Packaging-line builders need a floor-mounted, four-axis palletizing robot arm. It lifts sacks, crates and layers of boxes from a conveyor and stacks them on pallets standing anywhere round its column. The maker sells it to them as a catalogue machine, without gripper or control cabinet. It runs two or three shifts a day, indoors, in cardboard and sack dust. Buyers compare prices, but a stopped line costs them more than the arm does, so this is a middle-priced product that must be easy to service.

The load must stay level wherever the arm goes. Buyers fit their own grippers, which need compressed air at 6 bar and twelve 24 V signal wires at the tool. The arm is bolted to an ordinary concrete floor. About 200 are built a year.

| Need | Target or limit |
|---|---|
| Payload, gripper included | 200 kg |
| Reach, column axis to tool axis | 3.0 m |
| Tool-face height, 2.0 m from the column axis | 0.3 to 2.0 m |
| Swing about the column | full circle, no dead sector, 120°/s |
| Arm joints | 120°/s |
| Tool turn (keeps a box square during a half swing, plus a quarter turn) | ±270°, 300°/s |
| Repeatability | ±1 mm |
| Mass | 2,000 kg at most |
| Foot on the floor | within 1.0 × 1.0 m |
| Supply | 400 V three-phase, 8 kW mean |
| Tool face | ISO 9409-1-125-6-M10 |
| Solid end stops on the column and both arm joints | hold the drive's full push; stop a full-speed, full-load run undamaged |

# The design

## What 200 kg at 3 m does to the joints

I allow 50 kg for the wrist, so 250 kg hangs at the end of the arm. With a 1,350 mm upper arm held level, that is 250 × 9.81 × 1.35 = 3.3 kN·m at the elbow. The tool axis stands 260 mm ahead of the wrist pin, which adds a constant tipping moment of 250 × 9.81 × 0.26 = 640 N·m. With the 1,250 mm lower arm leaning 75°, about 500 kg on the elbow and the arm's own 300 kg ask (500 × 1.25 + 300 × 0.625) × 9.81 × sin 75° = 7.7 kN·m of the shoulder. These link masses are estimates.

## Who holds the load level, and who holds up the arm

| Option | At the brief's limits | Verdict |
|---|---|---|
| Gantry | a 3 m reach all round needs a frame about 6 m square | too big for the floor |
| Motor at the elbow | a 93 kg drive adds 1.1 kN·m at the shoulder, which must also react 3.1 kN·m from the elbow with the upper arm 20° down | 6.6 kN·m even with a balancer; the drive gives 3.8 |
| Motor for wrist pitch | must hold 640 N·m all the time; a drive of the tool-turn size gives 485 | heavier wrist, lost power |
| Parallel links, both arm motors at the shoulder | links level the wrist | chosen |
| No balancer | 7.7 kN·m against 3.8 | fails |
| Counterweight 0.5 m behind the shoulder | about 1,100 kg | breaks the mass limit |
| Coil-spring balancer | 120 kg, estimated | chosen |

## Link lengths that reach without folding

The lower arm leans up to 75°. The controller keeps the upper arm's angle between −55° and +60° of the lower arm's. The best reach is at a 72° lean with the upper arm 17° down: 300 + 1,189 + 1,291 + 260 = 3,040 mm.

A 500 mm crank moves the upper arm's equal tail through a drive link. At 60° its lever has shrunk to 500 × cos 60° = 250 mm, and, with the upper arm then at least 20° down, the link carries up to 3.1 / 0.25 = 12.4 kN. Further folding would raise that quickly.

Two rods and a bell crank pass the turret's attitude to the wrist through 450 mm arms. The front arm stands 40° above level, so the top rod keeps a lever of at least 450 × sin 20° = 154 mm. A level arm would reach dead centre whenever the upper arm is level. The rod's worst pull at rest is 640 / 0.154 = 4.2 kN.

## Springs that pull harder as the arm leans

The balancer hangs from the elbow, and its rod is anchored 280 mm above the shoulder axis. Leaning the arm 75° draws the rod out 238 mm. Two nested springs give 39 N/mm together: 9.7 kN upright and 18.9 kN at 75°. The lever there is 280 × 1,250 × sin 75° / 1,208 = 280 mm, so they carry 5.3 kN·m and leave the motor 2.4. The worst point on the way is estimated at 2.6.

## Drives

| Axis | Needs | Motor × ratio, after losses | Reducer rating | Motor speed |
|---|---|---|---|---|
| Column | acceleration only | 23.9 × 130 → 2,450 N·m, peak 7,300 | 4,900 N·m | 2,600 of 3,000 rpm |
| Lower arm | 2,600 N·m | 33 × 144 → 3,800 | 4,400 | 2,880 of 3,000 |
| Upper arm | 3,400 N·m | 33 × 144 → 3,800 | 4,400 | 2,880 of 3,000 |
| Tool | acceleration only | 7.5 × 81 → 485 | 600 | 4,050 of 4,500 |

At full reach the payload alone has 200 × 3.04² = 1,850 kg·m², so the column accelerates at less than 4 rad/s². All four reducers are bought cycloidal units with their own main bearings. The supplier must confirm their peak torque and, on the column, the tilting moment. Every motor has a spring-applied brake.

## A full circle and a solid stop

A fixed stop has width and would leave a dead sector. Here a dog under the turret pushes a swinging lever against one of two buffers, so contact comes at 184° each way. The column reducer is hollow. Ten lines rise through its 66 mm liner, and about 1.1 m of them share the half turn.

## Castings, and one light arm

At 200 a year, sand castings suit the large hollow shapes. They have 1.5° of draft, 3 mm of stock on machined faces and 4 mm a side in most cored bores. The gear cover's seat is machined from below, because a spindle can't get down between the turret's cheeks.

The upper arm is aluminium, about 80 kg. The same shape in iron would weigh some 130 kg more and add 1.5 kN·m at the shoulder: 2.4 + 1.5 = 3.9, more than the motor's 3.8.

| Pieces | Material | Process |
|---|---|---|
| Base, turret, gear cover, motor flanges | ductile iron | sand cast, milled |
| Lower arm, crank | ductile iron | cored sand castings, milled |
| Drive link, bell crank, both rods | ductile iron | sand cast, bored |
| Balancer barrel and head | ductile iron | sand cast, milled |
| Upper arm, wrist housing | aluminium A356 | cored sand castings, milled |
| Shafts, trunnion, pivot pins | alloy steel 42CrMo4 | turned |
| Stop dog, stop lever | alloy steel 42CrMo4 | milled |
| Covers, caps, washers, sleeves, tool flange | steel C45 | turned, drilled |
| Balancer rod | steel C45, chromed | turned, ground |
| Pinion, centre wheel | case-hardening steel 16MnCr5 | turned, hobbed, hardened, ground |
| Balancer springs | spring steel | coiled |
| Connector plate, cable tray, conduit bracket | mild steel S235 | laser cut; the bracket bent |

Motors, reducers, bearings, seals, buffers and connectors are bought. The elbow, wrist, link and rod pivots run on matched taper roller pairs, which take side load and have little free play. Lip seals are meant to keep the dust out of them, which is to be tested. The balancer's rod end has no seal and must get one.

## Lines to the gripper

Wrist power and signals, the air hose and the 12-core tool cable pass through a conduit into the lower arm. Sleeves inside both arms hold the slack that elbow and wrist need. Air and signals end at fixed outlets on the wrist, which leaves the gripper builder to provide the loop across the turning tool face. Before release the arm must carry both on to outlets that turn with the flange. The loop's life over ±270° has to be tested, and it may cost the turn beyond that.

## Building and servicing it

1. Fit out the base, then lower the turret on with its reducer.
2. Fit the centre wheel, gear cover and column motor. The 70 mm pinion passes the cover's 114.3 mm motor pilot, so the motor comes out complete, tilted back to clear the lower arm.
3. Join lower arm and crank, and lower them between the cheeks leaning 20°. Push in the shoulder reducers from outside, then fit flanges and motors.
4. Add the upper arm, elbow shaft, drive link, rear rod and bell crank.
5. Hang the bench-built wrist and fit the top rod.
6. Hang the balancer last, with the arm upright. A split spacer, not yet in the model, must hold its 9.7 kN whenever it is pinned or unpinned.

## Check against the brief

| Target | Verdict |
|---|---|
| 200 kg payload | shown only at rest, on estimated masses: the upper arm's drive needs 3,400 of its rated 3,800 N·m, so it has only about 10% in hand; its heating over a full-load cycle must be worked out, and a larger motor fitted if it runs too hot; loads off the tool axis are still to be checked on the tool reducer's bearings |
| Load stays level | met by the links' geometry; sag under load to be tested |
| 3.0 m reach | met as drawn, 3.04 m, only near a 72° lean; with 40 mm to spare, to be checked again once the stops' overtravel is set |
| 0.3 to 2.0 m high at 2.0 m | met: lean 43° with upper arm 64° down; lean 5° with upper arm 8° up |
| Full circle | met, ±180° |
| Joint and tool speeds | to be tested: within the motors' top speeds, but at full load only briefly: the upper arm can ask 3,400 × 2.09 = 7.1 kW, before losses, of a 7 kW motor; a short column move won't reach 120°/s |
| Tool turn ±270° | met by the drive, ±360°; to be tested with air and signal lines led to the flange |
| ±1 mm | to be tested |
| 2,000 kg | met as drawn, 1,815 kg; the changes due before release have 185 kg to fit into |
| 1.0 m foot | met, 0.90 m square |
| 400 V, 8 kW mean | voltage met; mean power to be tested |
| Tool face | met for pilot, threads, pin hole and rim; the rim is turned to 160, within the standard's tolerance, because at the tool reducer's own 166 it would be 6 mm too wide for a gripper that centres on it |
| Air and twelve signal wires at the tool | missed: met only as far as the wrist; the loop to the turning face is still left to the gripper builder |
| Stops hold the drive's push | to be tested; the stops are sized for about three times peak torque |
| Stops take a full-speed, full-load run undamaged | missed: limits and brakes must prevent it, and a struck dog or buffer is replaced. The payload alone brings ½ × 1,850 × 2.09² = 4.0 kJ to the column's stop, so before release shock absorbers must replace the buffers on all three axes, with the overtravel they need and a dog, lever and lugs strong enough to match; on the arm joints that overtravel must come out of the working range, so that the links fold no further |
| Two or three shifts a day | not shown: fatigue of castings, links and springs, and the life of bearings and reducers, must be worked out |
| Ordinary concrete floor | open: the foot has holes for eight M24 anchors, whose pull on the concrete at full reach has yet to be calculated |
| Easy to service | in doubt: a shoulder motor comes off outward on four screws, but takes the arm's brake with it; a prop for the arm must be designed, and swaps timed |
| Middle price | not costed |

None of the changes due before release is in the model yet: it still has the balancer's unsealed rod end, the air and signal outlets fixed on the wrist, the buffers with their present dog, lever and lugs, and the arm joints' uncut working range.

Two more weak spots remain. The balancer pulls 298 mm to one side of the lower arm and bends it sideways with up to 18.9 × 0.298 = 5.6 kN·m; the arm's stress and deflection under that must be calculated before release. The cables' torsion life in the column is also to be tested.

design.py (build123d, millimetres) builds the pieces and their assembly, and ends with product, the parts list, where each made piece names the folder of its shop programs. Its other words: bodies: what moves as one, the first standing still; joins: how the copies of a body hold; joints: a tree, each at 0 in the pose drawn; loops: pins that close a linkage; couples: gears, screws, belts and cables; followers: pushed along until they touch; springs: their two ends; cables: drawn only; order: each copy with the way it comes from, and how far; show: about six seconds of the product at work; stands: false if it is held, hung or bolted down; mounted: what a wall, door or bench holds; pushed: stays until it is moved on; yearly: how many are made in a year; spec: the ratings, loads, sizes and flows of such a product; drives: what moves each axis; tools: tool points with their payload; tolerances: datums, sizes and fits that matter, by piece. Part 1 of 5:

FILE: design.py
"""Four-axis parallel-link palletizing robot, 200 kg payload, 3 m reach."""

import math
from functools import cache
from typing import NamedTuple

from build123d import *


def polar(radius, degrees):
    return radius * math.cos(math.radians(degrees)), radius * math.sin(math.radians(degrees))


# ---- Skeleton. The arm points along +x; the balancer hangs on the near side (-y), the levelling rods on the far side.
SHOULDER_X, SHOULDER_Z = 300, 811
LOWER_ARM, UPPER_ARM, WRIST_OFFSET, FLANGE_DROP = 1250, 1350, 260, 231
CRANK = 500  # also the upper arm's tail
LEVEL_ARM = 450  # bell crank arms, turret horn and wrist horn
REAR_PIN, FRONT_PIN = polar(LEVEL_ARM, 160), polar(LEVEL_ARM, 40)
ANCHOR_RISE, BALANCER_Y = 280, -298
HORN = (SHOULDER_X + REAR_PIN[0], SHOULDER_Z + REAR_PIN[1])
ANCHOR = (SHOULDER_X, SHOULDER_Z + ANCHOR_RISE)
ELBOW_Z = SHOULDER_Z + LOWER_ARM

# ---- Shop allowances
DRAFT = 1.5  # degrees on cast walls
STOCK = 3  # on cast faces that are machined
BORE_STOCK = 4  # a side, in cored bores
CORE_PRINT = 40
LEAD_IN = 0.8  # chamfer on seats, pilots and shaft ends
SLIP, SPIGOT, REGISTER = 0.02, 0.05, 0.15  # off a journal, off a turned spigot, off a large milled one
SNUG, PRESS, TUBE_PRESS = 0.01, 0.05, 0.1  # onto a k5 bearing seat, onto a pressed pin, onto a pressed tube
SOFT_PRESS = 0.2  # onto a seal's rubber jacket or a plastic liner
TIGHT, WARM_TIGHT = 0.02, 0.05  # off an M7 housing in iron, and off a P7 one in aluminium, which loosens as it warms
END_PLAY = 0.15  # between a cover's spigot and the outer ring that it keeps in
NOSE = 0.4  # radius in the corners of turned shoulders
CLAMP_GAP = 0.5  # a shaft ends this far inside the stack that its end washer clamps
FIXTURE_HOLE = 9  # takes the screws that hold a casting on the mill
THREADS = {4: (0.7, 3.3), 6: (1, 5), 8: (1.25, 6.8), 10: (1.5, 8.5), 12: (1.75, 10.2), 16: (2, 14), 20: (2.5, 17.5), 24: (3, 21)}  # pitch, tap drill
CLEARANCE = {4: 4.5, 6: 6.6, 8: 9, 10: 11, 12: 13.5, 16: 17.5, 24: 26}
HEADS = {4: (7, 3), 6: (10, 5), 8: (13, 6), 10: (16, 8), 12: (18, 10), 16: (24, 14), 20: (30, 17)}  # ISO 4762: head, key
BUTTON_HEADS = {6: (10.5, 3.3, 4)}  # ISO 7380: head, its height, key
COUNTERBORES = {8: 15, 10: 18, 12: 20, 16: 26}
DRILL_POINT = 140
DOWEL, SMALL_DOWEL, DOWEL_ANGLE = (16, 40), (8, 20), 210  # half of each stands in either piece, save at the shoulders
ZERO_PIN = 8  # each axis is set to zero by a gauge pin through two reamed holes

UP, DOWN, NEAR, FAR, FORWARD = Vector(0, 0, 1), Vector(0, 0, -1), Vector(0, -1, 0), Vector(0, 1, 0), Vector(1, 0, 0)
ON_BASE = (Align.CENTER, Align.CENTER, Align.MIN)
UNDER = (Align.CENTER, Align.CENTER, Align.MAX)


# ======== Sketches and cast forms


def hub(x, y, radius):
    """A node of an outline that wraps round a pivot."""
    return x, y, radius, "hub"


def outline(*nodes):
    """A face inside nodes that run anticlockwise: (x, y) a corner, (x, y, radius) a rounded one, or hub(...)."""
    centres = [Vector(n[0], n[1]) for n in nodes]
    wraps = [n[2] if len(n) == 4 else 0 for n in nodes]
    sides = []
    for k, centre in enumerate(centres):
        following = (k + 1) % len(nodes)
        span = centres[following] - centre
        way = span.normalized().rotate(Axis.Z, math.degrees(math.asin((wraps[k] - wraps[following]) / span.length)))
        outward = Vector(way.Y, -way.X)
        sides.append([centre + outward * wraps[k], centres[following] + outward * wraps[following], way])
    bends = []
    for k, node in enumerate(nodes):
        before, after = sides[k - 1], sides[k]
        if len(node) == 3:
            setback = node[2] * math.tan(math.radians(before[2].get_angle(after[2])) / 2)
            before[1], after[0] = before[1] - before[2] * setback, after[0] + after[2] * setback
        bends.append([Edge.make_tangent_arc(before[1], before[2], after[0])] if len(node) > 2 else [])
    assert all((end - start).dot(way) > 0 for start, end, way in sides), "two radii run into each other"
    return Face(Wire([edge for bend, (start, end, _) in zip(bends, sides) for edge in (*bend, Edge.make_line(start, end))]))


def symmetric(*nodes):
    """An outline from the nodes of its lower half, from left to right."""
    return outline(*nodes, *[(n[0], -n[1], *n[2:]) for n in reversed(nodes) if n[1]])


def disc(x, y, radius):
    return Face(Wire.make_circle(radius, Plane((x, y, 0))))


def inset(face, by):
    return Face(face.outer_wire().offset_2d(-by))


def drafted(face, way, height, edge=0):
    """A face drawn out along way with draft, its top edge rounded."""
    prism = Solid.extrude(face, way * height)
    solid = prism.draft([f for f in prism.faces() if abs(f.normal_at().dot(way)) < 0.5], Plane(face.center(), z_dir=way), DRAFT)
    return solid.fillet(edge, solid.faces().sort_by(Axis((0, 0, 0), way))[-1].edges()) if edge else solid


def boss(side_view, y_from, y_to, edge=0):
    """A side view (x, z) drawn out across the arm with draft."""
    return drafted(Plane.XZ.offset(-y_from) * side_view, FAR if y_to > y_from else NEAR, abs(y_to - y_from), edge)


def both_ways(side_view, near, far, edge=0, parting=0):
    """The same to either side of a parting."""
    return boss(side_view, parting, near, edge) + boss(side_view, parting, far, edge)


def cored_hole(centre, d, near, far):
    """The core of a bore across the arm, with its prints."""
    return both_ways(disc(*centre, d / 2), near - CORE_PRINT, far + CORE_PRINT, parting=(near + far) / 2)


FRONT_VIEW = Plane((0, 0, 0), x_dir=(0, 0, 1), z_dir=(1, 0, 0))  # sketches in (z, -y)


def shaped(walls, widths, plane=Plane.XY, edge=0):
    """Drafted walls cut to a profile of widths, with the edges between the two rounded."""
    solid = (walls & Solid.extrude(plane.offset(-3000) * widths, plane.z_dir * 6000)).solid()
    upright = [f for f in solid.faces() if abs(f.normal_at().Y) < 0.04]
    rims = {e for f in upright for e in f.edges()} & {e for f in solid.faces() if f not in upright for e in f.edges()}
    return solid.fillet(edge, [e for e in solid.edges() if e in rims]) if edge else solid


def section(*points):
    """Half the section of a round piece, as (diameter, z) or (diameter, z, radius), to be revolved about z."""
    return Plane.XZ * outline(*[(p[0] / 2, *p[1:]) for p in points])


def broken(points):
    """A turned profile, anticlockwise as (diameter, z), with a lead-in on each outer corner and a radius in each inner one."""
    result = []
    for before, point, after in zip([points[-1], *points], points, [*points[1:], points[0]]):
        back, here, ahead = (Vector(d / 2, z) for d, z in (before, point, after))
        size = min(LEAD_IN, (here - back).length / 3, (ahead - here).length / 3)
        if point[0] == 0:
            result.append(point)
        elif (here - back).cross(ahead - here).Z > 0:
            result += [(2 * p.X, p.Y) for p in (here + (end - here).normalized() * size for end in (back, ahead))]
        else:
            result.append((*point, NOSE))
    return result


def turned(points):
    return section(*broken(points))


def tube(bore, od, z0, z1):
    return [(bore, z0), (od, z0), (od, z1), (bore, z1)]


def steps(bore, z, *outside, inside=()):
    """A profile from its lower end: the (diameter, up to z) of each step outside, then (diameter, down to z) inside."""
    points = [(bore, z)]
    for d, z_to in (*outside, *inside):
        points += [(d, points[-1][1]), (d, z_to)]
    return [*points, (bore, points[-1][1])]


def ring(count, radius, z=0, start=0, centre=(0, 0)):
    """Points on a level bolt circle."""
    return [Vector(*centre, z) + Vector(*polar(radius, start + 360 * k / count)) for k in range(count)]


def side_ring(count, radius, y, start=0, centre=(0, 0)):
    """Points on a bolt circle about an axis across the arm."""
    return [Vector(p.X, y, p.Y) for p in ring(count, radius, 0, start, centre)]


def side_point(centre, y):
    return Vector(centre[0], y, centre[1])


def across(centre, y, way):
    """A place on an axis across the arm: z points to the far side (way 1) or the near side (-1), and y up."""
    return Plane(side_point(centre, y), x_dir=(-way, 0, 0), z_dir=FAR * way)


# ======== Machined features. Each lies at points on a face that looks along "out".


class Facing(NamedTuple):
    """A round pad cut down to its height."""

    out: Vector
    at: list
    d: float

    def profile(self):
        return [(0, 0), (self.d, 0), (self.d, 2 * STOCK), (0, 2 * STOCK)]


class Bore(NamedTuple):
    """A flat-bottomed or through bore; one that fits is finished to size and has a lead-in."""

    out: Vector
    at: list
    d: float
    depth: float
    fit: bool = True
    opened: float = 0  # the cored or earlier hole that it starts from

    def profile(self):
        mouth = [(self.d, -LEAD_IN), (self.d + 2 * LEAD_IN, 0)] if self.fit else [(self.d, 0)]
        return [(0, -self.depth), (self.d, -self.depth), *mouth, (0, 0)]


class LeadIn(NamedTuple):
    """The chamfer at the other end of a through bore."""

    out: Vector
    at: list
    d: float

    def profile(self):
        return [(0, -2 * LEAD_IN), (self.d - 2 * LEAD_IN, -2 * LEAD_IN), (self.d + 2 * LEAD_IN, 0), (0, 0)]


class Drilled(NamedTuple):
    """A drilled hole; depth is that of its full diameter."""

    out: Vector
    at: list
    d: float
    depth: float

    def profile(self):
        return [(0, -self.depth - point_of(self.d)), (self.d, -self.depth), (self.d, 0), (0, 0)]


class Reamed(NamedTuple):
    """An H7 hole for a pin; its drill goes a little deeper."""

    out: Vector
    at: list
    d: float
    depth: float

    @property
    def pilot(self):
        return Drilled(self.out, self.at, self.d - (0.3 if self.d < 13 else 0.5), self.depth + 1)

    def profile(self):
        return [*self.pilot.profile()[:2], (self.pilot.d, -self.depth), (self.d, -self.depth), (self.d, 0), (0, 0)]


class Tapped(NamedTuple):
    """A tapped hole; depth is that of the thread, and the drill goes three pitches on, or as far as drilled."""

    out: Vector
    at: list
    d: float
    depth: float
    fine: float = 0
    drilled: float = 0

    @property
    def pitch(self):
        return self.fine or THREADS[self.d][0]

    @property
    def pilot(self):
        return Drilled(self.out, self.at, self.d - self.fine if self.fine else THREADS[self.d][1], self.drilled or self.depth + 3 * self.pitch)

    def profile(self):
        return [*self.pilot.profile()[:2], (self.pilot.d, -self.depth), (self.d, -self.depth), (self.d, 0), (0, 0)]


class Groove(NamedTuple):
    """A ring groove: in a face for an O-ring, or in a bore for a circlip."""

    out: Vector
    at: list
    inner: float
    d: float
    depth: float

    def profile(self):
        return [(self.inner, -self.depth), (self.d, -self.depth), (self.d, 0), (self.inner, 0)]


def point_of(drill):
    return drill / 2 / math.tan(math.radians(DRILL_POINT / 2))


def places(feature, above=0):
    """Where the screws of a row of holes stand, their heads so far above its face."""
    return [Plane(p + feature.out * above, z_dir=feature.out).location for p in feature.at]


def cut(*features):
    """Takes machined features out of the part that is being built."""
    for feature in features:
        tool = Solid.revolve(section(*feature.profile()), 360, Axis.Z)
        add([place * tool for place in places(feature)], mode=Mode.SUBTRACT)


# ======== Bought units: catalogue sizes


class Pair(NamedTuple):
    """Two taper roller bearings, matched back to back with their spacers. The width is over the cones; each cup ends set_back inside it (T - C of ISO 355)."""

    bore: float
    od: float
    width: float
    set_back: float = 0
    cage: float = 0  # the cages stand out of the cups, and whatever bears on a cup leaves them this bore (Db of DIN 720)

    @property
    def cups(self):
        return self.width - 2 * self.set_back


ROD_PAIR, LUG_PAIR, LINK_PAIR, ELBOW_PAIR = Pair(30, 55, 38, 4, 52), Pair(40, 68, 42, 4.5, 65), Pair(50, 90, 46, 4.75, 85), Pair(80, 140, 60, 6.25, 132)
CRANK_BEARING = Pair(80, 125, 22)  # 6016-2RS C4
ROD_SEAL, BELL_SEAL, WRIST_SEAL, TUBE_SEAL, ELBOW_SEAL = Pair(40, 52, 7), Pair(60, 80, 8), Pair(70, 90, 10), Pair(80, 100, 10), Pair(100, 120, 12)
LINK_SEALS, LUG_SEALS = (Pair(62, 90, 7), Pair(62, 80, 7)), (Pair(50, 68, 7), Pair(50, 62, 7))  # near and far
GREASE_PLUG = (10, 1, 8, 14, 3)  # DIN 908: thread, pitch, length, collar, its height
CIRCLIP_GROOVE, CIRCLIP_SLOT, CIRCLIP_T, CIRCLIP_WIDE = 92, 2.7, 2.5, 3.4  # SB 90: of flat wire, with no lugs to catch the bearing's cage
O_RING_CORD, O_RING_WIDTH, O_RING_DEPTH = 3.5, 5, 2.7
BUFFER_SIDE, BUFFER_HIGH, BUFFER_SEAT, ELBOW_BUFFER = 36, 26, 8, 60
ROUND_BUFFER, ROUND_BUFFER_SEAT = 48, 10  # on a steel core, for blows from the side


class Motor(NamedTuple):
    """A flanged servo motor: z = 0 is its flange face, and its shaft points to -z."""

    side: float
    length: float
    flange: float
    pilot: float
    circle: float
    screw: int
    shaft: float
    shaft_length: float
    key: tuple  # width, height above the shaft
    rotor: float
    stack: float
    plugs: tuple  # (x, z) of the power and the encoder plug, on the -y side
    plug: tuple  # diameter, stand-out
    outlet: float  # how far the plugs' outlets are turned from the flange


SHOULDER_MOTOR = Motor(180, 375, 24, 114.3, 200, 12, 35, 79, (10, 3), 100, 170, ((-14, 250), (14, 345)), (42, 46), 0)
TURRET_MOTOR = Motor(176, 232, 24, 114.3, 200, 12, 35, 79, (10, 3), 104, 85, ((0, 115), (0, 195)), (42, 46), -90)
WRIST_MOTOR = Motor(110, 246, 15, 95, 130, 8, 19, 40, (6, 2.5), 60, 105, ((-16, 180), (16, 180)), (20, 24), 0)


class Reducer(NamedTuple):
    """A two-stage cycloidal reducer: z = 0 is its output face, and the motor is at +z."""

    length: float
    carrier: float
    case: float  # pilot diameter
    flange: float
    flange_z: tuple
    case_z: tuple
    case_bolts: tuple  # count, circle, thread
    output_bolts: tuple  # count in each of three groups, circle, thread, degrees apart
    hollow: float
    input_gear: float
    cranks: float  # circle of the three crankshafts
    dowel: tuple  # on the output's bolt circle, between two groups
    inner_bolts: float = 0  # circle of a further bolt in each group
    dowel_sunk: float = 0  # how far past its middle the dowel is pressed in: the shoulders' pass between the cheeks with arm and crank


TURRET_REDUCER = Reducer(130, 372, 424, 490, (46, 100), (46, 120), (12, 460, 16), (4, 300, 16, 14), 130, 120, 224, DOWEL)
SHOULDER_REDUCER = Reducer(127, 240, 284, 325, (77, 105), (22, 115), (16, 304, 12), (3, 190, 16, 17), 44, 32, 132, DOWEL, 136, 10)
WRIST_REDUCER = Reducer(62, 114, 132, 166, (16, 38), (4, 58), (16, 149, 8), (3, 98, 8, 19), 34, 30, 64, SMALL_DOWEL)
TURRET_OUTPUT = 430  # the J1 carrier's flange, under its case


def output_ring(reducer, z=0):
    """The bolts of a reducer's carrier, in its three posts."""
    count, circle, _, apart = reducer.output_bolts
    outer = [p for k in range(count) for p in ring(3, circle / 2, z, 30 + apart * (k - (count - 1) / 2))]
    return outer + ring(3, reducer.inner_bolts / 2, z, 30) * bool(reducer.inner_bolts)


def dowel_hole(reducer, face):
    """For the dowel of a reducer's output, in the face that the output is screwed to."""
    d, length = reducer.dowel
    return Reamed(face.z_dir, moved_to(face, ring(1, reducer.output_bolts[1] / 2, 0, DOWEL_ANGLE)), d, length / 2 + reducer.dowel_sunk)


def case_ring(reducer, z=0):
    return ring(reducer.case_bolts[0], reducer.case_bolts[1] / 2, z)


def motor_ring(motor, z=0, centre=(0, 0)):
    return ring(4, motor.circle / 2, z, 45, centre)


def seat_for(bearing, tight=TIGHT):
    return bearing.od - tight


def cage_relief(pair, out, at, cone_depth, opened):
    """Opens a seat's shoulder as deep as the cones reach."""
    return Bore(out, at, pair.cage, cone_depth, fit=False, opened=opened)


def spigot_for(bearing):
    """What enters a bearing's seat behind it."""
    return bearing.od - WARM_TIGHT - SPIGOT


def facing_out(y, centre=(0, 0)):
    return across(centre, y, 1 if y > 0 else -1)


def ring_groove(out, z, d):
    """The O-ring lies against its outer wall."""
    return Groove(out, [Vector(0, 0, z)], d - 2 * O_RING_WIDTH, d, O_RING_DEPTH)


def neck_groove(z, d):
    """Round a pilot of diameter d, from z down."""
    return Groove(UP, [Vector(0, 0, z)], d - 2 * O_RING_DEPTH, d, O_RING_WIDTH)


def moved_to(plane, points):
    return [plane.from_local_coords(p) for p in points]


# ======== Base: origin on the floor under J1
BASE_SIDE, BASE_CORNER, BASE_PAD, BASE_PAD_FROM = 900, 80, 52, 240
BASE_RELIEF, BASE_PLATE, BASE_TOP = 4, 42, 210
CONE_FOOT, CONE_TOP = 712, 524
BASE_WALL, BASE_DECK, BASE_PASSAGE = 32, 52, (270, 135)
BOX_HALF, BOX_TOP, BOX_BACK, BOX_SLOPE, BOX_WALL = 232, 190, -446, 29, 20
BOX_WINDOW = (350, 76)  # behind the connector plate
CARRIER_Z = 200  # the J1 reducer's output face
TUBE_OD, TUBE_ID, TUBE_SEAT, TUBE_TOP = 80, 70, 28, 427  # cable tube
CLAMP_SCREWS = (-60, 60)  # a cable clamp stands over it
LEVER_X = -240
BOX_LEAN = math.tan(math.radians(BOX_SLOPE))
BOX_FACE = Plane((BOX_BACK + BOX_LEAN * (BOX_TOP - BASE_PLATE) / 2, 0, (BOX_TOP + BASE_PLATE) / 2), x_dir=NEAR, z_dir=(-1, 0, BOX_LEAN))
PLATE_SCREWS = [Vector(x, y) for x in (-192, 0, 192) for y in (-52, 52)]


def fixture_holes(centres, half, wall):
    """Holes in line through both walls of a casting."""
    return [Drilled(FAR * side, [side_point(p, side * half) for p in centres], FIXTURE_HOLE, wall + 4) for side in (-1, 1)]


def at_corners(x, y, z):
    return [Vector(a * x, b * y, z) for a in (-1, 1) for b in (-1, 1)]


def rectangle(x0, x1, y0, y1, radius=0):
    return outline(*[(x, y, *[radius] * bool(radius)) for x, y in ((x0, y0), (x1, y0), (x1, y1), (x0, y1))])


FLOOR_HOLES = Drilled(DOWN, at_corners(300, 410, 0) + at_corners(410, 300, 0), CLEARANCE[24], BASE_PAD + 2)
FLOOR_DOWELS = Reamed(DOWN, at_corners(345, 345, 0)[::3], 20, BASE_PAD + 2)
BASE_FIXTURE = Drilled(UP, [Vector(x, y, BASE_PLATE) for x in (-150, 150) for y in (-385, 385)], FIXTURE_HOLE, BASE_PLATE)
BASE_TOP_FACE = Facing(UP, [Vector(0, 0, BASE_TOP)], CONE_TOP + 10)
CARRIER_SEAT = Bore(UP, [Vector(0, 0, BASE_TOP)], TURRET_OUTPUT, BASE_TOP - CARRIER_Z, opened=TUBE_ID)
TUBE_BORE = Bore(UP, [Vector(0, 0, CARRIER_Z)], TUBE_OD, TUBE_SEAT, opened=TUBE_ID)
CARRIER_TAPS = Tapped(UP, output_ring(TURRET_REDUCER, CARRIER_Z), 16, 30, drilled=35)
CARRIER_DOWEL = dowel_hole(TURRET_REDUCER, Plane.XY.offset(CARRIER_Z))
LEVER_SEAT = Bore(UP, [Vector(LEVER_X, 0, BASE_TOP)], 24, 14)
LEVER_TAP = Tapped(UP, [LEVER_SEAT.at[0] + DOWN * LEVER_SEAT.depth], 20, 32, drilled=42)
LIFTING_TAPS = Tapped(DOWN, at_corners(360, 410, 0), 24, BASE_PAD + 6, drilled=BASE_PAD + 11)  # four DIN 580 eyes lift the folded robot
LEVELLING_TAPS = Tapped(DOWN, at_corners(410, 360, 0), 16, BASE_PAD + 4, drilled=BASE_PAD + 8)
ZERO_1 = polar(289, 150)
BASE_ZERO = Reamed(UP, [Vector(*ZERO_1, BOX_TOP)], ZERO_PIN, 12)
BASE_BUFFER_TAPS = Tapped(UP, [Vector(-310, y, BOX_TOP + 10) for y in (-90, 90)], 16, 24, drilled=32)
EARTH_TAP = Tapped(DOWN, [Vector(-328, 194, 50)], 6, 12)
EARTH_FACE = Facing(DOWN, EARTH_TAP.at, 28)
BASE_CLAMP_X, BASE_CLAMP_SCREW, BASE_CLAMP_DROP = -205, 95, 56  # the harness is gripped under the deck, and loops round on a tray
BASE_CLAMP_TAPS = Tapped(DOWN, [Vector(BASE_CLAMP_X, side * BASE_CLAMP_SCREW, BASE_TOP - BASE_DECK) for side in (-1, 1)], 6, 16)
TRAY_D, TRAY_Z = 630, 20
TRAY_TAPS = Tapped(DOWN, ring(3, 303, TRAY_Z), 6, 16)
# Grease for J1 goes in at the side, runs under the carrier to its hollow, and comes out at the gear cover
GREASE_PAD, GREASE_PAD_Z, GREASE_WAY, GREASE_CHANNEL = 282, (165, 200), (58, 192), (8, 4)
GREASE_PAD_FACE = Plane((0, GREASE_PAD, GREASE_PAD_Z[0]), x_dir=FORWARD, z_dir=FAR.rotate(Axis.X, DRAFT))
BASE_GREASE_TAP = Tapped(GREASE_PAD_FACE.z_dir, [GREASE_PAD_FACE.from_local_coords((0, -22))], GREASE_PLUG[0], 12, fine=GREASE_PLUG[1], drilled=88)
GREASE_RISER = Drilled(UP, [Vector(0, GREASE_WAY[1], CARRIER_Z)], GREASE_CHANNEL[0], 20)
PLATE_TAPS = Tapped(BOX_FACE.z_dir, moved_to(BOX_FACE, PLATE_SCREWS), 6, 12)


def base_cone(wall=0, deck=-STOCK):
    top = BASE_TOP - deck
    at_top = CONE_FOOT + (CONE_TOP - CONE_FOOT) * (top - BASE_PLATE) / (BASE_TOP - BASE_PLATE) - 2 * wall
    foot = [(0, -20), (CONE_FOOT - 2 * wall + 4, -20), (CONE_FOOT - 2 * wall, BASE_PLATE, 20)] if wall else [(0, BASE_PLATE - 2), (CONE_FOOT + 2, BASE_PLATE - 2)]
    return Solid.revolve(section(*foot, (at_top, top, 14), (0, top)), 360, Axis.Z)


def base_box(wall=0):
    """The connector box at the back, or the room in it."""
    low, back = -20 if wall else BASE_PLATE - 2, BOX_BACK + wall * math.hypot(1, BOX_LEAN)
    block = drafted(Pos(0, 0, low) * rectangle(back - 1, -120, wall - BOX_HALF, BOX_HALF - wall), UP, BOX_TOP - wall - low)
    block = block.split(BOX_FACE.offset(-wall), Keep.BOTTOM)
    return block.fillet(10, [e for e in block.edges() if e.center().Z > low + 1 and e.center().X < -140 and (e.center().Z > BASE_PLATE + 20)])


@cache
def base_outer():
    half, clipped = BASE_SIDE / 2, BASE_SIDE / 2 - BASE_CORNER
    plate = Pos(0, 0, BASE_RELIEF) * symmetric((-half, -clipped), (-clipped, -half), (clipped, -half), (half, -clipped))
    pad = Pos(0, 0, BASE_RELIEF) * outline((BASE_PAD_FROM, half), (BASE_PAD_FROM, 310), (310, BASE_PAD_FROM), (half, BASE_PAD_FROM), (half, clipped), (clipped, half))
    with BuildPart() as base:
        add(drafted(plate, UP, BASE_PLATE - BASE_RELIEF))
        with PolarLocations(0, 4):
            add(drafted(pad, UP, BASE_PAD - BASE_RELIEF))
            add(drafted(pad, DOWN, BASE_RELIEF + STOCK))
        add(base_cone())
        add(base_box())
        with Locations(*[p + DOWN * 12 for p in BASE_BUFFER_TAPS.at]):
            add(drafted(rectangle(-28, 28, -28, 28, 8), UP, 12))
        for p in BASE_BUFFER_TAPS.at:  # a lug backs each buffer
            behind = sorted(p.Y + math.copysign(ROUND_BUFFER / 2 + y, p.Y) for y in (0.5, 40))
            add(drafted(Pos(p + DOWN * 13) * Pos(0, -p.Y) * rectangle(-24, 24, *behind, 6), UP, BASE_TOP - BOX_TOP + 2, 3))
        add(drafted(Pos(0, 0, GREASE_PAD_Z[0]) * rectangle(-15, 15, 250, GREASE_PAD, 4), UP, GREASE_PAD_Z[1] - GREASE_PAD_Z[0]))
    return base.part


@cache
def base_hollow():
    with BuildPart() as room:
        add(base_box(BOX_WALL))
        add(base_cone(), mode=Mode.SUBTRACT)
        add(base_cone(BASE_WALL, BASE_DECK))
        extrude(Plane.YZ * rectangle(-BASE_PASSAGE[0] / 2, BASE_PASSAGE[0] / 2, -20, BASE_PASSAGE[1], 30), -365)
        extrude(BOX_FACE.offset(-BOX_WALL - 10) * rectangle(-BOX_WINDOW[0] / 2, BOX_WINDOW[0] / 2, -BOX_WINDOW[1] / 2, BOX_WINDOW[1] / 2, 15), BOX_WALL + 16)
        earth = EARTH_TAP.at[0]
        add(drafted(Pos(0, 0, BOX_TOP) * outline(hub(earth.X, earth.Y, 19), hub(earth.X, BOX_HALF, 19)), DOWN, BOX_TOP - earth.Z - 10), mode=Mode.SUBTRACT)
        add(drafted(Pos(earth + UP * 11) * disc(0, 0, 12), DOWN, 11 + STOCK), mode=Mode.SUBTRACT)
        with Locations((0, 0, TRAY_Z)), PolarLocations(TRAY_TAPS.at[0].X, len(TRAY_TAPS.at)):
            add(Solid.extrude(outline(hub(0, 0, 14), hub(40, 0, 20)), UP * 110), mode=Mode.SUBTRACT)
        deck = BASE_TOP - BASE_DECK
        revolve(section((0, deck - 5), (TUBE_ID + 24, deck - 5), (TUBE_ID + 24, deck), (TUBE_ID, deck, 10), (TUBE_ID, BASE_TOP + 10), (0, BASE_TOP + 10)), Axis.Z)
    return room.part


def make_base():
    with BuildPart() as base:
        add(base_outer())
        add(base_hollow(), mode=Mode.SUBTRACT)
        split(bisect_by=Plane.XY)
        cut(BASE_TOP_FACE, CARRIER_SEAT, TUBE_BORE, CARRIER_TAPS, CARRIER_DOWEL, LEVER_SEAT, LEVER_TAP, BASE_ZERO)
        cut(FLOOR_HOLES, FLOOR_DOWELS, LIFTING_TAPS, LEVELLING_TAPS, BASE_FIXTURE, BASE_BUFFER_TAPS, PLATE_TAPS, BASE_GREASE_TAP, GREASE_RISER)
        cut(EARTH_FACE, EARTH_TAP, BASE_CLAMP_TAPS, TRAY_TAPS)
        extrude(Pos(0, 0, CARRIER_Z) * outline(*[hub(0, y, GREASE_CHANNEL[0] / 2) for y in GREASE_WAY]), -GREASE_CHANNEL[1], mode=Mode.SUBTRACT)
    return base.part


# ======== Turret: origin on the floor under J1
RIM_D, RIM_Z, SKIRT_FOOT, SKIRT_TOP, DECK_Z = 600, (272, 302), 554, 508, 386
NOTCHES, NOTCH = 12, (70, 6)
GEAR_ROOM, GEAR_OPENING, DECK_T = 416, 330, 22
COVER_Z, MOTOR_1_Z, MOTOR_1_X = 390, 428, 160
CHEEK_IN, CHEEK_OUT, CHEEK_WEB = 190, 258, 36
RING_D, RING_IN, RING_OUT = 412, 185, 272
HORN_R, HORN_HOLE, HORN_IN, HORN_PAD = 73, 40, 208, 261
CHEEK_BACK, CHEEK_FOOT, FLOOR_Z, FLOOR_FRONT = -76, 318, (408, 430), 304
WINDOWS, WINDOW_TOP = ((-45, 44), (69, 158)), 510
RIB_ANGLES, RIB_T = (-50, -25, 0, 25, 50), 24  # the outer ones stand under the cheeks' front legs
HAUNCH, HAUNCH_X = 24, (192, 274)  # blends each front leg into the floor, over the next rib
LUG_IN, ANCHOR_FACE, ANCHOR_SEAT = 224, 280, 40  # lugs outside LUG_IN let the lower arm's stop pass
J2_STOPS, J2_LUG, J2_LUG_R = (77, -42), 22, (216, 248)  # the lug on the lower arm's foot spans so many degrees, and meets a buffer each way
J2_PAD_Y, J2_BUFFER_Y = -184, -204
J2_BACK = FORWARD.rotate(Axis.Y, J2_STOPS[1] - J2_STOPS[0] - J2_LUG)
J2_PADS = [Plane((SHOULDER_X, J2_PAD_Y, SHOULDER_Z), x_dir=along, z_dir=out).offset(-BUFFER_HIGH) for along, out in ((FORWARD, UP), (J2_BACK, FAR.cross(J2_BACK)))]
J3_STOP, J3_LUG, J3_LUG_R, J3_BUFFER_R = 115.5, (55.5, 79), (140, 214), 194  # a lug on the crank's hub meets a buffer on the far cheek
J3_PAD_Y, J3_BUFFER_Y = 128, 149
J3_PAD = Plane((SHOULDER_X, J3_PAD_Y, SHOULDER_Z), x_dir=FORWARD.rotate(Axis.Y, J3_STOP - J3_LUG[0]), z_dir=UP.rotate(Axis.Y, J3_STOP - J3_LUG[0])).offset(-BUFFER_HIGH)
ZERO_2, ZERO_3 = (0, 226), (-320, -69)  # from the shoulder: into the lower arm's stop lug, and into the crank
OUTPUT_Y, OUTPUT_PILOT = 173, 5  # the shoulder reducers' output faces, and how deep they sit in arm and crank
SHOULDER = (SHOULDER_X, SHOULDER_Z)
CASE_Y = OUTPUT_Y + SHOULDER_REDUCER.flange_z[0]
CASE_RECESS, FLANGE_CIRCLE, FLANGE_SCREWS = 330, 364, 12
CASE_1_Z = CARRIER_Z + TURRET_REDUCER.flange_z[1]
COVER_SCREWS = [(-184, 0), *[(x, side * y) for x, y in ((-131, 131), (80, 166), (152, 108)) for side in (-1, 1)]]
DOG_X, DOG_PINS = 280, (-26, 26)
PINION_ROOM, PINION_ROOM_Z = 54, 352  # wide enough to tilt the motor back and out from under the lower arm

CASE_1_RECESS = Bore(DOWN, [Vector(0, 0, RIM_Z[0])], 500, CASE_1_Z - RIM_Z[0], fit=False, opened=500 - 2 * BORE_STOCK)
CASE_1_SEAT = Bore(DOWN, [Vector(0, 0, CASE_1_Z)], TURRET_REDUCER.case, 23, opened=GEAR_ROOM)
CASE_1_TAPS = Tapped(DOWN, case_ring(TURRET_REDUCER, CASE_1_Z), 16, 28)
DECK_HOLES = Drilled(UP, [p for p in case_ring(TURRET_REDUCER, DECK_Z) if p.X < MOTOR_1_X], THREADS[16][1], DECK_Z - CASE_1_Z - CASE_1_TAPS.depth - 4)  # those in the open run through
DOG_TAP = Tapped(DOWN, [Vector(DOG_X, 0, RIM_Z[0])], 16, 25, drilled=31)
DOG_DOWELS = Reamed(DOWN, [Vector(DOG_X, y, RIM_Z[0]) for y in DOG_PINS], DOWEL[0], DOWEL[1] / 2)
# No spindle gets down between the cheeks, so the cover's seat is bored, tapped and back-faced from below.
SEAT_R, SEAT_HALF, SEAT_LOBE = 200, 180, 88
COVER_SEAT = Bore(DOWN, [Vector(0, 0, DECK_Z - DECK_T)], GEAR_OPENING, COVER_Z - DECK_Z + DECK_T + STOCK + 1, opened=GEAR_OPENING - 2 * BORE_STOCK)
COVER_TAPS = Tapped(DOWN, [Vector(*p, DECK_Z - DECK_T) for p in COVER_SCREWS], 8, COVER_SEAT.depth + 2)
TURRET_ZEROS = [Reamed(DOWN, [Vector(*ZERO_1, RIM_Z[0])], ZERO_PIN, RIM_Z[1] - RIM_Z[0] + 1),
                *(Reamed(FAR * side, [side_point(SHOULDER, side * CHEEK_OUT) + side_point(p, 0)], ZERO_PIN, CHEEK_WEB + 1) for side, p in ((-1, ZERO_2), (1, ZERO_3)))]
TURRET_FIXTURE = fixture_holes([(0, 583), (-20, 800), (130, 583), (240, 500)], CHEEK_OUT, CHEEK_WEB)
TURRET_DRAINS = Drilled(UP, [Vector(-288, y, RIM_Z[1]) for y in (-20, 20)] + [Vector(284, y, FLOOR_Z[1]) for y in (150, 170)], FIXTURE_HOLE, 32)
CONDUIT_Y = -115
BRACKET_TAPS = Tapped(UP, [Vector(289, CONDUIT_Y + y, FLOOR_Z[1]) for y in (-29, 29)], 8, 26, drilled=28)
ANCHOR_CUTS = (Facing(NEAR, [side_point(ANCHOR, -ANCHOR_FACE)], 80), Bore(NEAR, [side_point(ANCHOR, -ANCHOR_FACE)], ANCHOR_SEAT, ANCHOR_FACE - LUG_IN + 1))
LIFTING_EYE = Bore(NEAR, [side_point(HORN, -CHEEK_OUT)], HORN_HOLE, CHEEK_OUT - HORN_IN + 1, fit=False)
HORN_CUTS = (Facing(FAR, [side_point(HORN, HORN_PAD)], 90), Bore(FAR, [side_point(HORN, HORN_PAD)], HORN_HOLE, HORN_PAD - HORN_IN + 1))


def buffer_tap(pad, radius, y):
    """Square to the draft of a buffer's pad."""
    lean, out_by = math.tan(math.radians(DRAFT)), FAR * (y - pad.origin.Y)
    return Tapped((pad.z_dir + out_by.normalized() * lean).normalized(), [pad.offset(-lean * out_by.length).from_local_coords((radius, 0)) + out_by], 8, 18)


J2_BUFFER_TAPS = [buffer_tap(pad, sum(J2_LUG_R) / 2, J2_BUFFER_Y) for pad in J2_PADS]
J3_BUFFER_TAP = buffer_tap(J3_PAD, J3_BUFFER_R, J3_BUFFER_Y)


def cheek_cuts(side):
    """Face, recess, reducer seat and threads of one cheek; side is -1 or 1."""
    out, face, floor = FAR * side, side * RING_OUT, side * CASE_Y
    return (
        Facing(out, [side_point(SHOULDER, face)], RING_D + 4),
        Bore(out, [side_point(SHOULDER, face)], CASE_RECESS, RING_OUT - CASE_Y, fit=False, opened=CASE_RECESS - 2 * BORE_STOCK),
        Bore(out, [side_point(SHOULDER, floor)], SHOULDER_REDUCER.case, CASE_Y - RING_IN + 1, opened=SHOULDER_REDUCER.case - 2 * BORE_STOCK),
        Tapped(out, moved_to(facing_out(floor, SHOULDER), case_ring(SHOULDER_REDUCER)), 12, 26),
        Tapped(out, side_ring(FLANGE_SCREWS, FLANGE_CIRCLE / 2, face, 0, SHOULDER), 12, 26),
    )


def cover_plan():
    return symmetric((-200, -180, 165), (110, -180, 60), (252, -125, 32))


def cover_seat():
    return (disc(0, 0, SEAT_R) & rectangle(-RIM_D, RIM_D, -SEAT_HALF, SEAT_HALF)) + disc(MOTOR_1_X, 0, SEAT_LOBE)


def cheek_side():
    (a, b), (c, d) = WINDOWS
    return outline(
        (CHEEK_BACK, CHEEK_FOOT), (a, CHEEK_FOOT), (a, WINDOW_TOP, 30), (b, WINDOW_TOP, 30), (b, CHEEK_FOOT), (c, CHEEK_FOOT), (c, WINDOW_TOP, 30), (d, WINDOW_TOP, 30),
        (d, FLOOR_Z[0] + 1), (FLOOR_FRONT + 1, FLOOR_Z[0] + 1), (478, 718), (190, 955), (45, 895, 110), hub(*HORN, HORN_R), (CHEEK_BACK, 735, 500))


def cheek(side):
    pocket = outline((-48, 540, 20), (186, 540, 20), (186, 452, 15), (296, 452, 20), (405, 652, 40), hub(*SHOULDER, RING_D / 2 - 17), (120, 880, 60), (30, 866, 130), (-45, 915, 15), (-95, 875, 15), (-48, 735, 400))
    web = side * (CHEEK_OUT - CHEEK_WEB)
    with BuildPart() as wall:
        add(boss(cheek_side(), side * CHEEK_IN, side * CHEEK_OUT, 7))
        add(boss(disc(*SHOULDER, RING_D / 2 + 1), side * RING_IN, side * (RING_OUT + STOCK)))
        add(boss(pocket, side * (RING_IN - 1), web, 8), mode=Mode.SUBTRACT)
        add(boss(outline(hub(-55, 870, 32), hub(*HORN, HORN_R - 20)), side * (RING_IN - 1), side * HORN_IN, 6), mode=Mode.SUBTRACT)
        add(boss(disc(*SHOULDER, CASE_RECESS / 2 + 2), web + side, side * RING_IN))
        add(boss(rectangle(430, 491, 860, 960, 6), side * LUG_IN, side * (RING_OUT - 2), 3))
        if side > 0:
            add(boss(disc(*HORN, 42), CHEEK_OUT - 2, HORN_PAD + STOCK))
            stop = moved_to(J3_PAD, [(172, 0, -58), (216, 0, -66), (216, 0, 0), (172, 0, 0)])
            add(boss(outline(*[(p.X, p.Z, 3) for p in stop]), J3_PAD_Y, web + 4))
        else:
            add(boss(outline((SHOULDER_X - 90, 970), (SHOULDER_X + 90, 970), hub(*ANCHOR, 40)), -LUG_IN, -CHEEK_OUT, 6))
            add(boss(disc(*ANCHOR, 32), 2 - CHEEK_OUT, -ANCHOR_FACE - STOCK))
            front = moved_to(J2_PADS[0], [(160, 0, -70), (253, 0, -47), (253, 0, 0), (160, 0, 0)])
            back = moved_to(J2_PADS[1], [(190, 0, 0), (253, 0, 0), (260, 0, -72), (190, 0, -50)])
            for pad, end in ((front, -250), (back, -226)):
                add(boss(outline(*[(p.X, p.Z, 3) for p in pad]), J2_PAD_Y, end, 1.5))
        with Locations(facing_out(side * (RING_IN - 20), SHOULDER)):
            Cylinder(SHOULDER_REDUCER.case / 2 - BORE_STOCK, 140, align=ON_BASE, mode=Mode.SUBTRACT)
        with Locations(facing_out(side * (CASE_Y + STOCK), SHOULDER)):
            Cylinder(CASE_RECESS / 2 - BORE_STOCK, 40, align=ON_BASE, mode=Mode.SUBTRACT)
    return wall.part


@cache
def turret_casting():
    rib = Solid.extrude(Plane.XZ.offset(-RIB_T / 2) * rectangle(240, RIM_D / 2 - 1, RIM_Z[1] - 2, FLOOR_Z[0] + 2), NEAR * RIB_T)
    ahead_of_windows = Solid.extrude(rectangle(WINDOWS[1][1] + 3, RIM_D, -RIM_D, RIM_D), UP * FLOOR_Z[1])
    with BuildPart() as turret:
        revolve(section((0, RIM_Z[0]), (RIM_D, RIM_Z[0], 3), (RIM_D, RIM_Z[1], 4), (SKIRT_FOOT, RIM_Z[1], 6), (SKIRT_TOP, DECK_Z, 6), (0, DECK_Z)), Axis.Z)
        with PolarLocations(RIM_D / 2, NOTCHES, 15), Locations((0, 0, RIM_Z[0])):
            Box(120, NOTCH[0], 2 * NOTCH[1], mode=Mode.SUBTRACT)
        extrude(Pos(0, 0, DECK_Z - 10) * (disc(0, 0, SKIRT_TOP / 2 - 1) & rectangle(WINDOWS[1][1] + 2, RIM_D, -RIM_D, RIM_D)), FLOOR_Z[0] + 12 - DECK_Z)
        extrude(Pos(0, 0, FLOOR_Z[0]) * rectangle(WINDOWS[1][1] + 2, FLOOR_FRONT, -CHEEK_IN - 22, CHEEK_IN + 22), FLOOR_Z[1] - FLOOR_Z[0])
        for angle in RIB_ANGLES:
            add(Rot(0, 0, angle) * rib & ahead_of_windows)
        extrude(Pos(0, 0, DECK_Z) * inset(cover_plan(), -6), 60, mode=Mode.SUBTRACT)
        for side in (-1, 1):
            wall, toe, top = side * CHEEK_IN, side * (CHEEK_IN - HAUNCH), FLOOR_Z[1] + HAUNCH
            blend = rectangle(*sorted((wall + 2 * side, toe + side)), FLOOR_Z[1] - 2, top - 3) - disc(toe, top, HAUNCH - 0.5)
            extrude(Plane.YZ.offset(HAUNCH_X[0]) * blend, HAUNCH_X[1] - HAUNCH_X[0], FORWARD)
        add(cheek(-1))
        add(cheek(1))
        extrude(Pos(0, 0, DECK_Z - 12) * cover_seat(), COVER_Z + STOCK + 12 - DECK_Z)
        revolve(section((0, 260), (CASE_1_RECESS.opened, 260), (CASE_1_RECESS.opened, CASE_1_Z - STOCK, 3), (GEAR_ROOM, CASE_1_Z - STOCK),
                        (GEAR_ROOM, DECK_Z - DECK_T, 10), (COVER_SEAT.opened, DECK_Z - DECK_T), (COVER_SEAT.opened, 400), (0, 400)), Axis.Z, mode=Mode.SUBTRACT)
        with Locations((MOTOR_1_X, 0, PINION_ROOM_Z)):
            Cylinder(PINION_ROOM, 50, align=ON_BASE, mode=Mode.SUBTRACT)
    return turret.part


def make_turret():
    with BuildPart() as turret:
        add(turret_casting())
        extrude(Pos(0, 0, COVER_Z) * cover_seat(), 2 * STOCK, mode=Mode.SUBTRACT)
        cut(CASE_1_RECESS, CASE_1_SEAT, CASE_1_TAPS, DECK_HOLES, DOG_TAP, DOG_DOWELS, COVER_SEAT, COVER_TAPS)
        cut(*cheek_cuts(-1), *cheek_cuts(1), *ANCHOR_CUTS, *HORN_CUTS, LIFTING_EYE)
        cut(*J2_BUFFER_TAPS, J3_BUFFER_TAP, *TURRET_ZEROS, BRACKET_TAPS, *TURRET_FIXTURE, TURRET_DRAINS)
    return turret.part


# ======== Gear cover over the J1 gears: origin on J1, in its seat
COVER_T, COVER_PAD, COVER_SPIGOT = 35, MOTOR_1_Z - COVER_Z, 6
COVER_HOLES = Drilled(UP, [Vector(*p, COVER_T) for p in COVER_SCREWS], CLEARANCE[8], COVER_T + 2)
COVER_SPOTS = Bore(UP, COVER_HOLES.at, 18, 1, fit=False, opened=CLEARANCE[8])
MOTOR_1_PILOT = Bore(UP, [Vector(MOTOR_1_X, 0, COVER_PAD)], TURRET_MOTOR.pilot, COVER_PAD + COVER_SPIGOT + 0.5, opened=106)
MOTOR_1_TAPS = Tapped(UP, motor_ring(TURRET_MOTOR, COVER_PAD, (MOTOR_1_X, 0)), 12, 25)
TUBE_SEAL_SEAT = Bore(UP, [Vector(0, 0, COVER_T)], TUBE_SEAL.od, TUBE_SEAL.width + 1, opened=TUBE_OD + 4)
TUBE_PASSAGE = Bore(UP, [Vector(0, 0, COVER_T)], TUBE_OD + 4, COVER_T + COVER_SPIGOT + 0.5, fit=False, opened=76)
COVER_CLAMP_TAPS = Tapped(UP, [Vector(x, 0, COVER_T) for x in CLAMP_SCREWS], 6, 13)
GREASE_1_TAPS = Tapped(UP, [Vector(-108, y, COVER_T) for y in (-36, 36)], GREASE_PLUG[0], 12, fine=GREASE_PLUG[1], drilled=20)
POST_D, POST_X = 50, -122  # the crank's stop stands on the cover
POST_SEAT = Bore(UP, [Vector(POST_X, 0, COVER_T)], POST_D + 2, 1, fit=False)
POST_TAP = Tapped(UP, [POST_SEAT.at[0] + DOWN], 12, 21)


def cover_groove(by=0):
    """The outer wall of the O-ring's groove, round spigot and pinion, or a line so far inside it."""
    return outline(hub(0, 0, GEAR_OPENING / 2 + 8 - by), hub(MOTOR_1_X, 0, 65 - by))


@cache
def gear_cover_casting():
    pocket = [(-150, -22, 8), (-142, -58, 30), (-90, -125, 30), (45, -138, 20), (45, -72, 20), (-50, -68, 40), (-75, -22, 8)]
    with BuildPart() as cover:
        add(drafted(Pos(0, 0, -STOCK) * inset(cover_plan(), -0.5), UP, COVER_T + STOCK, 2))
        add(drafted(Pos(MOTOR_1_X, 0, COVER_T - 1) * rectangle(-89, 89, -89, 89, 14), UP, COVER_PAD + STOCK + 1 - COVER_T))
        add(drafted(Pos(0, 0, -STOCK) * disc(0, 0, GEAR_OPENING / 2 + STOCK), DOWN, COVER_SPIGOT))
        for nodes in (pocket, [(x, -y, radius) for x, y, radius in pocket[::-1]]):
            add(drafted(Pos(0, 0, -COVER_SPIGOT - STOCK - 1) * outline(*nodes), UP, COVER_T + COVER_SPIGOT + STOCK - 15, 6), mode=Mode.SUBTRACT)
    return cover.part


def make_gear_cover():
    with BuildPart() as cover:
        add(gear_cover_casting())
        revolve(section((0, -COVER_SPIGOT), (GEAR_OPENING - REGISTER - 2 * LEAD_IN, -COVER_SPIGOT), (GEAR_OPENING - REGISTER, LEAD_IN - COVER_SPIGOT), (GEAR_OPENING - REGISTER, 0), (RIM_D, 0), (RIM_D, COVER_PAD), (0, COVER_PAD)), Axis.Z, mode=Mode.INTERSECT)
        cut(COVER_HOLES, COVER_SPOTS, MOTOR_1_PILOT, MOTOR_1_TAPS, TUBE_PASSAGE, TUBE_SEAL_SEAT, COVER_CLAMP_TAPS, GREASE_1_TAPS, POST_SEAT, POST_TAP)
        extrude(cover_groove() - cover_groove(O_RING_WIDTH), O_RING_DEPTH, mode=Mode.SUBTRACT)
    return cover.part


# ======== Shoulder motor flange: origin on the cheek's face, z outward
FLANGE_D, FLANGE_T, FLANGE_BOSS, FLANGE_BOSS_Z, MOTOR_PAD, MOTOR_PAD_Z = 400, 65, 286, 93, 192, 113
FLANGE_REGISTER = Bore(DOWN, [Vector()], SHOULDER_REDUCER.flange, 21, opened=SHOULDER_REDUCER.flange - 2 * BORE_STOCK)  # on the reducer's case
FLANGE_HOLES = Drilled(UP, ring(FLANGE_SCREWS, FLANGE_CIRCLE / 2, FLANGE_T), CLEARANCE[12], FLANGE_T + 2)
FLANGE_COUNTERBORES = Bore(UP, FLANGE_HOLES.at, COUNTERBORES[12], 15, fit=False, opened=CLEARANCE[12])
FLANGE_FIXTURE = Drilled(UP, ring(2, FLANGE_CIRCLE / 2, FLANGE_T, 15), FIXTURE_HOLE, FLANGE_T + 2 * STOCK)
MOTOR_PILOT = Bore(UP, [Vector(0, 0, MOTOR_PAD_Z)], SHOULDER_MOTOR.pilot, 8, opened=90)
MOTOR_TAPS = Tapped(UP, motor_ring(SHOULDER_MOTOR, MOTOR_PAD_Z), 12, 26)
GREASE_BOSS, GREASE_BOSS_Z = 14, 105
GREASE_PORTS = [Vector(*polar(117, angle), GREASE_BOSS_Z) for angle in (15, 270)]
GREASE_SPOTS = Bore(UP, GREASE_PORTS, 20, 1, fit=False, opened=9)
GREASE_TAPS = Tapped(UP, [p + DOWN for p in GREASE_PORTS], GREASE_PLUG[0], 12, fine=GREASE_PLUG[1], drilled=56)
FLANGE_GROOVE = ring_groove(DOWN, 0, 342)


@cache
def motor_flange_casting():
    lean = 2 * math.tan(math.radians(DRAFT))
    with BuildPart() as flange:
        revolve(section((FLANGE_REGISTER.opened + 2, -STOCK), (FLANGE_D + 2, -STOCK), (FLANGE_D + 2 - lean * FLANGE_T, FLANGE_T, 3), (FLANGE_BOSS, FLANGE_T, 4), (FLANGE_BOSS - 4, FLANGE_BOSS_Z, 6), (0, FLANGE_BOSS_Z), (0, 60), (220, 60, 20), (FLANGE_REGISTER.opened - 2, 32, 8)), Axis.Z)
        add(drafted(Pos(0, 0, FLANGE_BOSS_Z - 1) * rectangle(-MOTOR_PAD / 2, MOTOR_PAD / 2, -MOTOR_PAD / 2, MOTOR_PAD / 2, 14), UP, MOTOR_PAD_Z + STOCK + 1 - FLANGE_BOSS_Z))
        for p in GREASE_PORTS:
            add(drafted(Pos(0, 0, FLANGE_BOSS_Z - 1) * outline(hub(p.X, p.Y, GREASE_BOSS), hub(0.7 * p.X, 0.7 * p.Y, GREASE_BOSS)), UP, GREASE_BOSS_Z + 1 - FLANGE_BOSS_Z, 2))
        revolve(section((0, 50), (94, 50), (90, MOTOR_PAD_Z + 10), (0, MOTOR_PAD_Z + 10)), Axis.Z, mode=Mode.SUBTRACT)
    return flange.part

def make_motor_flange():
    with BuildPart() as flange:
        add(motor_flange_casting())
        Cylinder(FLANGE_D, MOTOR_PAD_Z, align=ON_BASE, mode=Mode.INTERSECT)
        cut(FLANGE_HOLES, FLANGE_COUNTERBORES, FLANGE_FIXTURE, MOTOR_PILOT, MOTOR_TAPS, GREASE_SPOTS, GREASE_TAPS, FLANGE_REGISTER, FLANGE_GROOVE)
    return flange.part


# ======== Lower arm: origin on J2
FOOT_R, FOOT_NEAR, FOOT_FAR, FOOT_PAD = 150, -168, 108, OUTPUT_Y + OUTPUT_PILOT
SHANK_HALF, FORK_IN, FORK_HALF, FORK_PAD, FORK_R, FORK_FLOOR = 118, 116, 160, 165, 105, 1016
LOWER_WALL, FOOT_WALL = 17, 30
FOOT_FACE, ELBOW_SEAT, TRUNNION_CIRCLE = 112, 100, 130
LUG_OUT = -216  # the end of the stop lug on the foot
ELBOW = (0, LOWER_ARM)
CONDUIT_PORT, CONDUIT_SWIVEL = Vector(165.7, -70, 255), 25
BEARING_FLOAT = 2  # the crank's bearing slides in its seat, for the reducers locate arm and crank
ARM_CLAMP_X, ARM_CLAMP_Z = (-60, 70), 560

FOOT_CUTS = (
    Facing(NEAR, [Vector(0, -FOOT_PAD, 0)], 274),
    Bore(NEAR, [Vector(0, -FOOT_PAD, 0)], SHOULDER_REDUCER.carrier, OUTPUT_PILOT),
    Tapped(NEAR, moved_to(facing_out(-OUTPUT_Y), output_ring(SHOULDER_REDUCER)), 16, 28, drilled=34),
    dowel_hole(SHOULDER_REDUCER, facing_out(-OUTPUT_Y)),
)
LOWER_ZERO = Reamed(NEAR, [side_point(ZERO_2, LUG_OUT)], ZERO_PIN, 15)
STEADY_CUTS = (Facing(FAR, [Vector(0, FOOT_FACE, 0)], 174), Bore(FAR, [Vector(0, FOOT_FACE, 0)], CRANK_BEARING.od + SLIP, CRANK_BEARING.width + BEARING_FLOAT, opened=108))
TRUNNION_TAPS = Tapped(NEAR, side_ring(8, TRUNNION_CIRCLE / 2, -FORK_PAD, 0, ELBOW), 10, 22)
LOWER_FIXTURE = fixture_holes([(x, z) for x in ARM_CLAMP_X for z in (ARM_CLAMP_Z, 820)], SHANK_HALF, LOWER_WALL)
CONDUIT_TAP = Tapped(FORWARD, [CONDUIT_PORT], 32, 30, fine=1.5)


def ear_cuts(side):
    at = [side_point(ELBOW, side * FORK_PAD)]
    return Facing(FAR * side, at, 184), Bore(FAR * side, at, ELBOW_SEAT, FORK_PAD - FORK_IN + 1, opened=ELBOW_SEAT - 3 * BORE_STOCK)


@cache
def lower_arm_outer():
    side = outline(hub(0, 0, FOOT_R + 2), (167, 180, 600), (167, 440, 2000), (142, 960, 2000), hub(*ELBOW, FORK_R + 3), (-139, 1040, 1000), (-131, 420, 2500))
    widths = outline((-200, -FOOT_FAR), (200, -FOOT_FAR, 1500), (420, -SHANK_HALF, 1500), (900, -SHANK_HALF, 280), (1090, -FORK_HALF, 280), (1400, -FORK_HALF),
                     (1400, FORK_HALF), (1090, FORK_HALF, 280), (900, SHANK_HALF, 280), (370, SHANK_HALF, 250), (230, -FOOT_NEAR, 200), (-200, -FOOT_NEAR))
    lug = outline(*[(*polar(J2_LUG_R[r], J2_STOPS[0] + J2_LUG * end), 3) for r, end in ((0, 0), (1, 0), (1, 1), (0, 1))])
    with BuildPart() as arm:
        add(shaped(both_ways(side, -200, 200), widths, FRONT_VIEW, 20))
        add(boss(disc(0, 0, 132), FOOT_NEAR + 12, -FOOT_PAD - STOCK))
        add(boss(disc(0, 0, 82), FOOT_FAR - 2, FOOT_FACE + STOCK))
        for y in (-1, 1):
            add(boss(disc(*ELBOW, 84), y * (FORK_HALF - 2), y * (FORK_PAD + STOCK)))
        add(boss(lug, FOOT_NEAR + 14, LUG_OUT, 2))
    return arm.part


@cache
def lower_arm_hollow():
    wall, thick = SHANK_HALF - LOWER_WALL, FOOT_FAR - 26
    side = outline(hub(0, 0, FOOT_R - LOWER_WALL), (148, 180, 600), (148, 440, 2000), (121, FORK_FLOOR - 20, 30), (-119, FORK_FLOOR - 20, 30), (-110, 420, 2500))
    widths = outline((-200, -thick), (110, -thick, 300), (250, -wall + 6, 300), (400, -wall, 1000), (1100, -wall), (1100, wall), (365, wall, 250), (228, -FOOT_NEAR - 20, 100), (165, -FOOT_NEAR - 20, 30), (130, -FOOT_NEAR - FOOT_WALL - 6, 30), (-200, -FOOT_NEAR - FOOT_WALL - 6))
    mouth = outline((-103, 950, 10), (103, 950, 10), (103, 1002, 30), (150, 1060, 10), (-150, 1060, 10), (-103, 1002, 30))
    slot = symmetric((FORK_FLOOR - 2, 0), (FORK_FLOOR + 1, -FORK_IN, 70), (1450, -FORK_IN))
    with BuildPart() as room:
        add(shaped(both_ways(side, -200, 200), widths, FRONT_VIEW, 12))
        add(shaped(both_ways(rectangle(-220, 220, 900, 1420, 20), -200, 200), slot, FRONT_VIEW))
        add(both_ways(mouth, -55, 55, 6))  # the cables' way into the fork
        add(boss(disc(0, 0, 55), 60, FOOT_FACE + 50))
        add(cored_hole(ELBOW, ELBOW_SEAT - 2, -FORK_PAD, FORK_PAD))
    return room.part


def make_lower_arm():
    with BuildPart() as arm:
        add(lower_arm_outer())
        add(lower_arm_hollow(), mode=Mode.SUBTRACT)
        cut(*FOOT_CUTS, *STEADY_CUTS, *ear_cuts(-1), *ear_cuts(1), TRUNNION_TAPS, LOWER_ZERO, *LOWER_FIXTURE, CONDUIT_TAP)
    return arm.part


# ======== Crank: origin on J2; its fork and the upper arm's tail take the drive link alike
TAIL = (-CRANK, 0)
LINK_R, LINK_EYE, LINK_SLOT, LINK_FORK, LINK_SEAT = 62, 32, 35, 62, 62
CRANK_IN, CRANK_OUT, CRANK_SPIGOT = 122, 170, FOOT_FACE - CRANK_BEARING.width
CRANK_JOURNAL = CRANK_BEARING.width
CRANK_BUFFER = Plane((-496, 0, -108), x_dir=FAR, z_dir=(-0.5, 0, -math.sqrt(0.75)))
CRANK_CUTS = (
    Facing(FAR, [Vector(0, FOOT_PAD, 0)], 274),
    Bore(FAR, [Vector(0, FOOT_PAD, 0)], SHOULDER_REDUCER.carrier, OUTPUT_PILOT),
    Tapped(FAR, moved_to(facing_out(OUTPUT_Y), output_ring(SHOULDER_REDUCER)), 16, 28, drilled=34),
    dowel_hole(SHOULDER_REDUCER, facing_out(OUTPUT_Y)),
)
CRANK_ZERO = Reamed(FAR, [side_point(ZERO_3, CRANK_OUT + 2)], ZERO_PIN, 15)
CRANK_FIXTURE = Drilled(FAR, [Vector(x, CRANK_OUT, z) for x, z in ((-180, -110), (-180, 35), (-270, -110), (-270, -40))], FIXTURE_HOLE, CRANK_OUT - CRANK_IN + 2)
CRANK_BUFFER_TAP = Tapped(CRANK_BUFFER.z_dir, [CRANK_BUFFER.origin], 8, 16)


def tail_cuts(side):
    at = [side_point(TAIL, side * LINK_FORK)]
    return Facing(FAR * side, at, 100), Bore(FAR * side, at, LINK_SEAT, LINK_FORK - LINK_SLOT + 1)
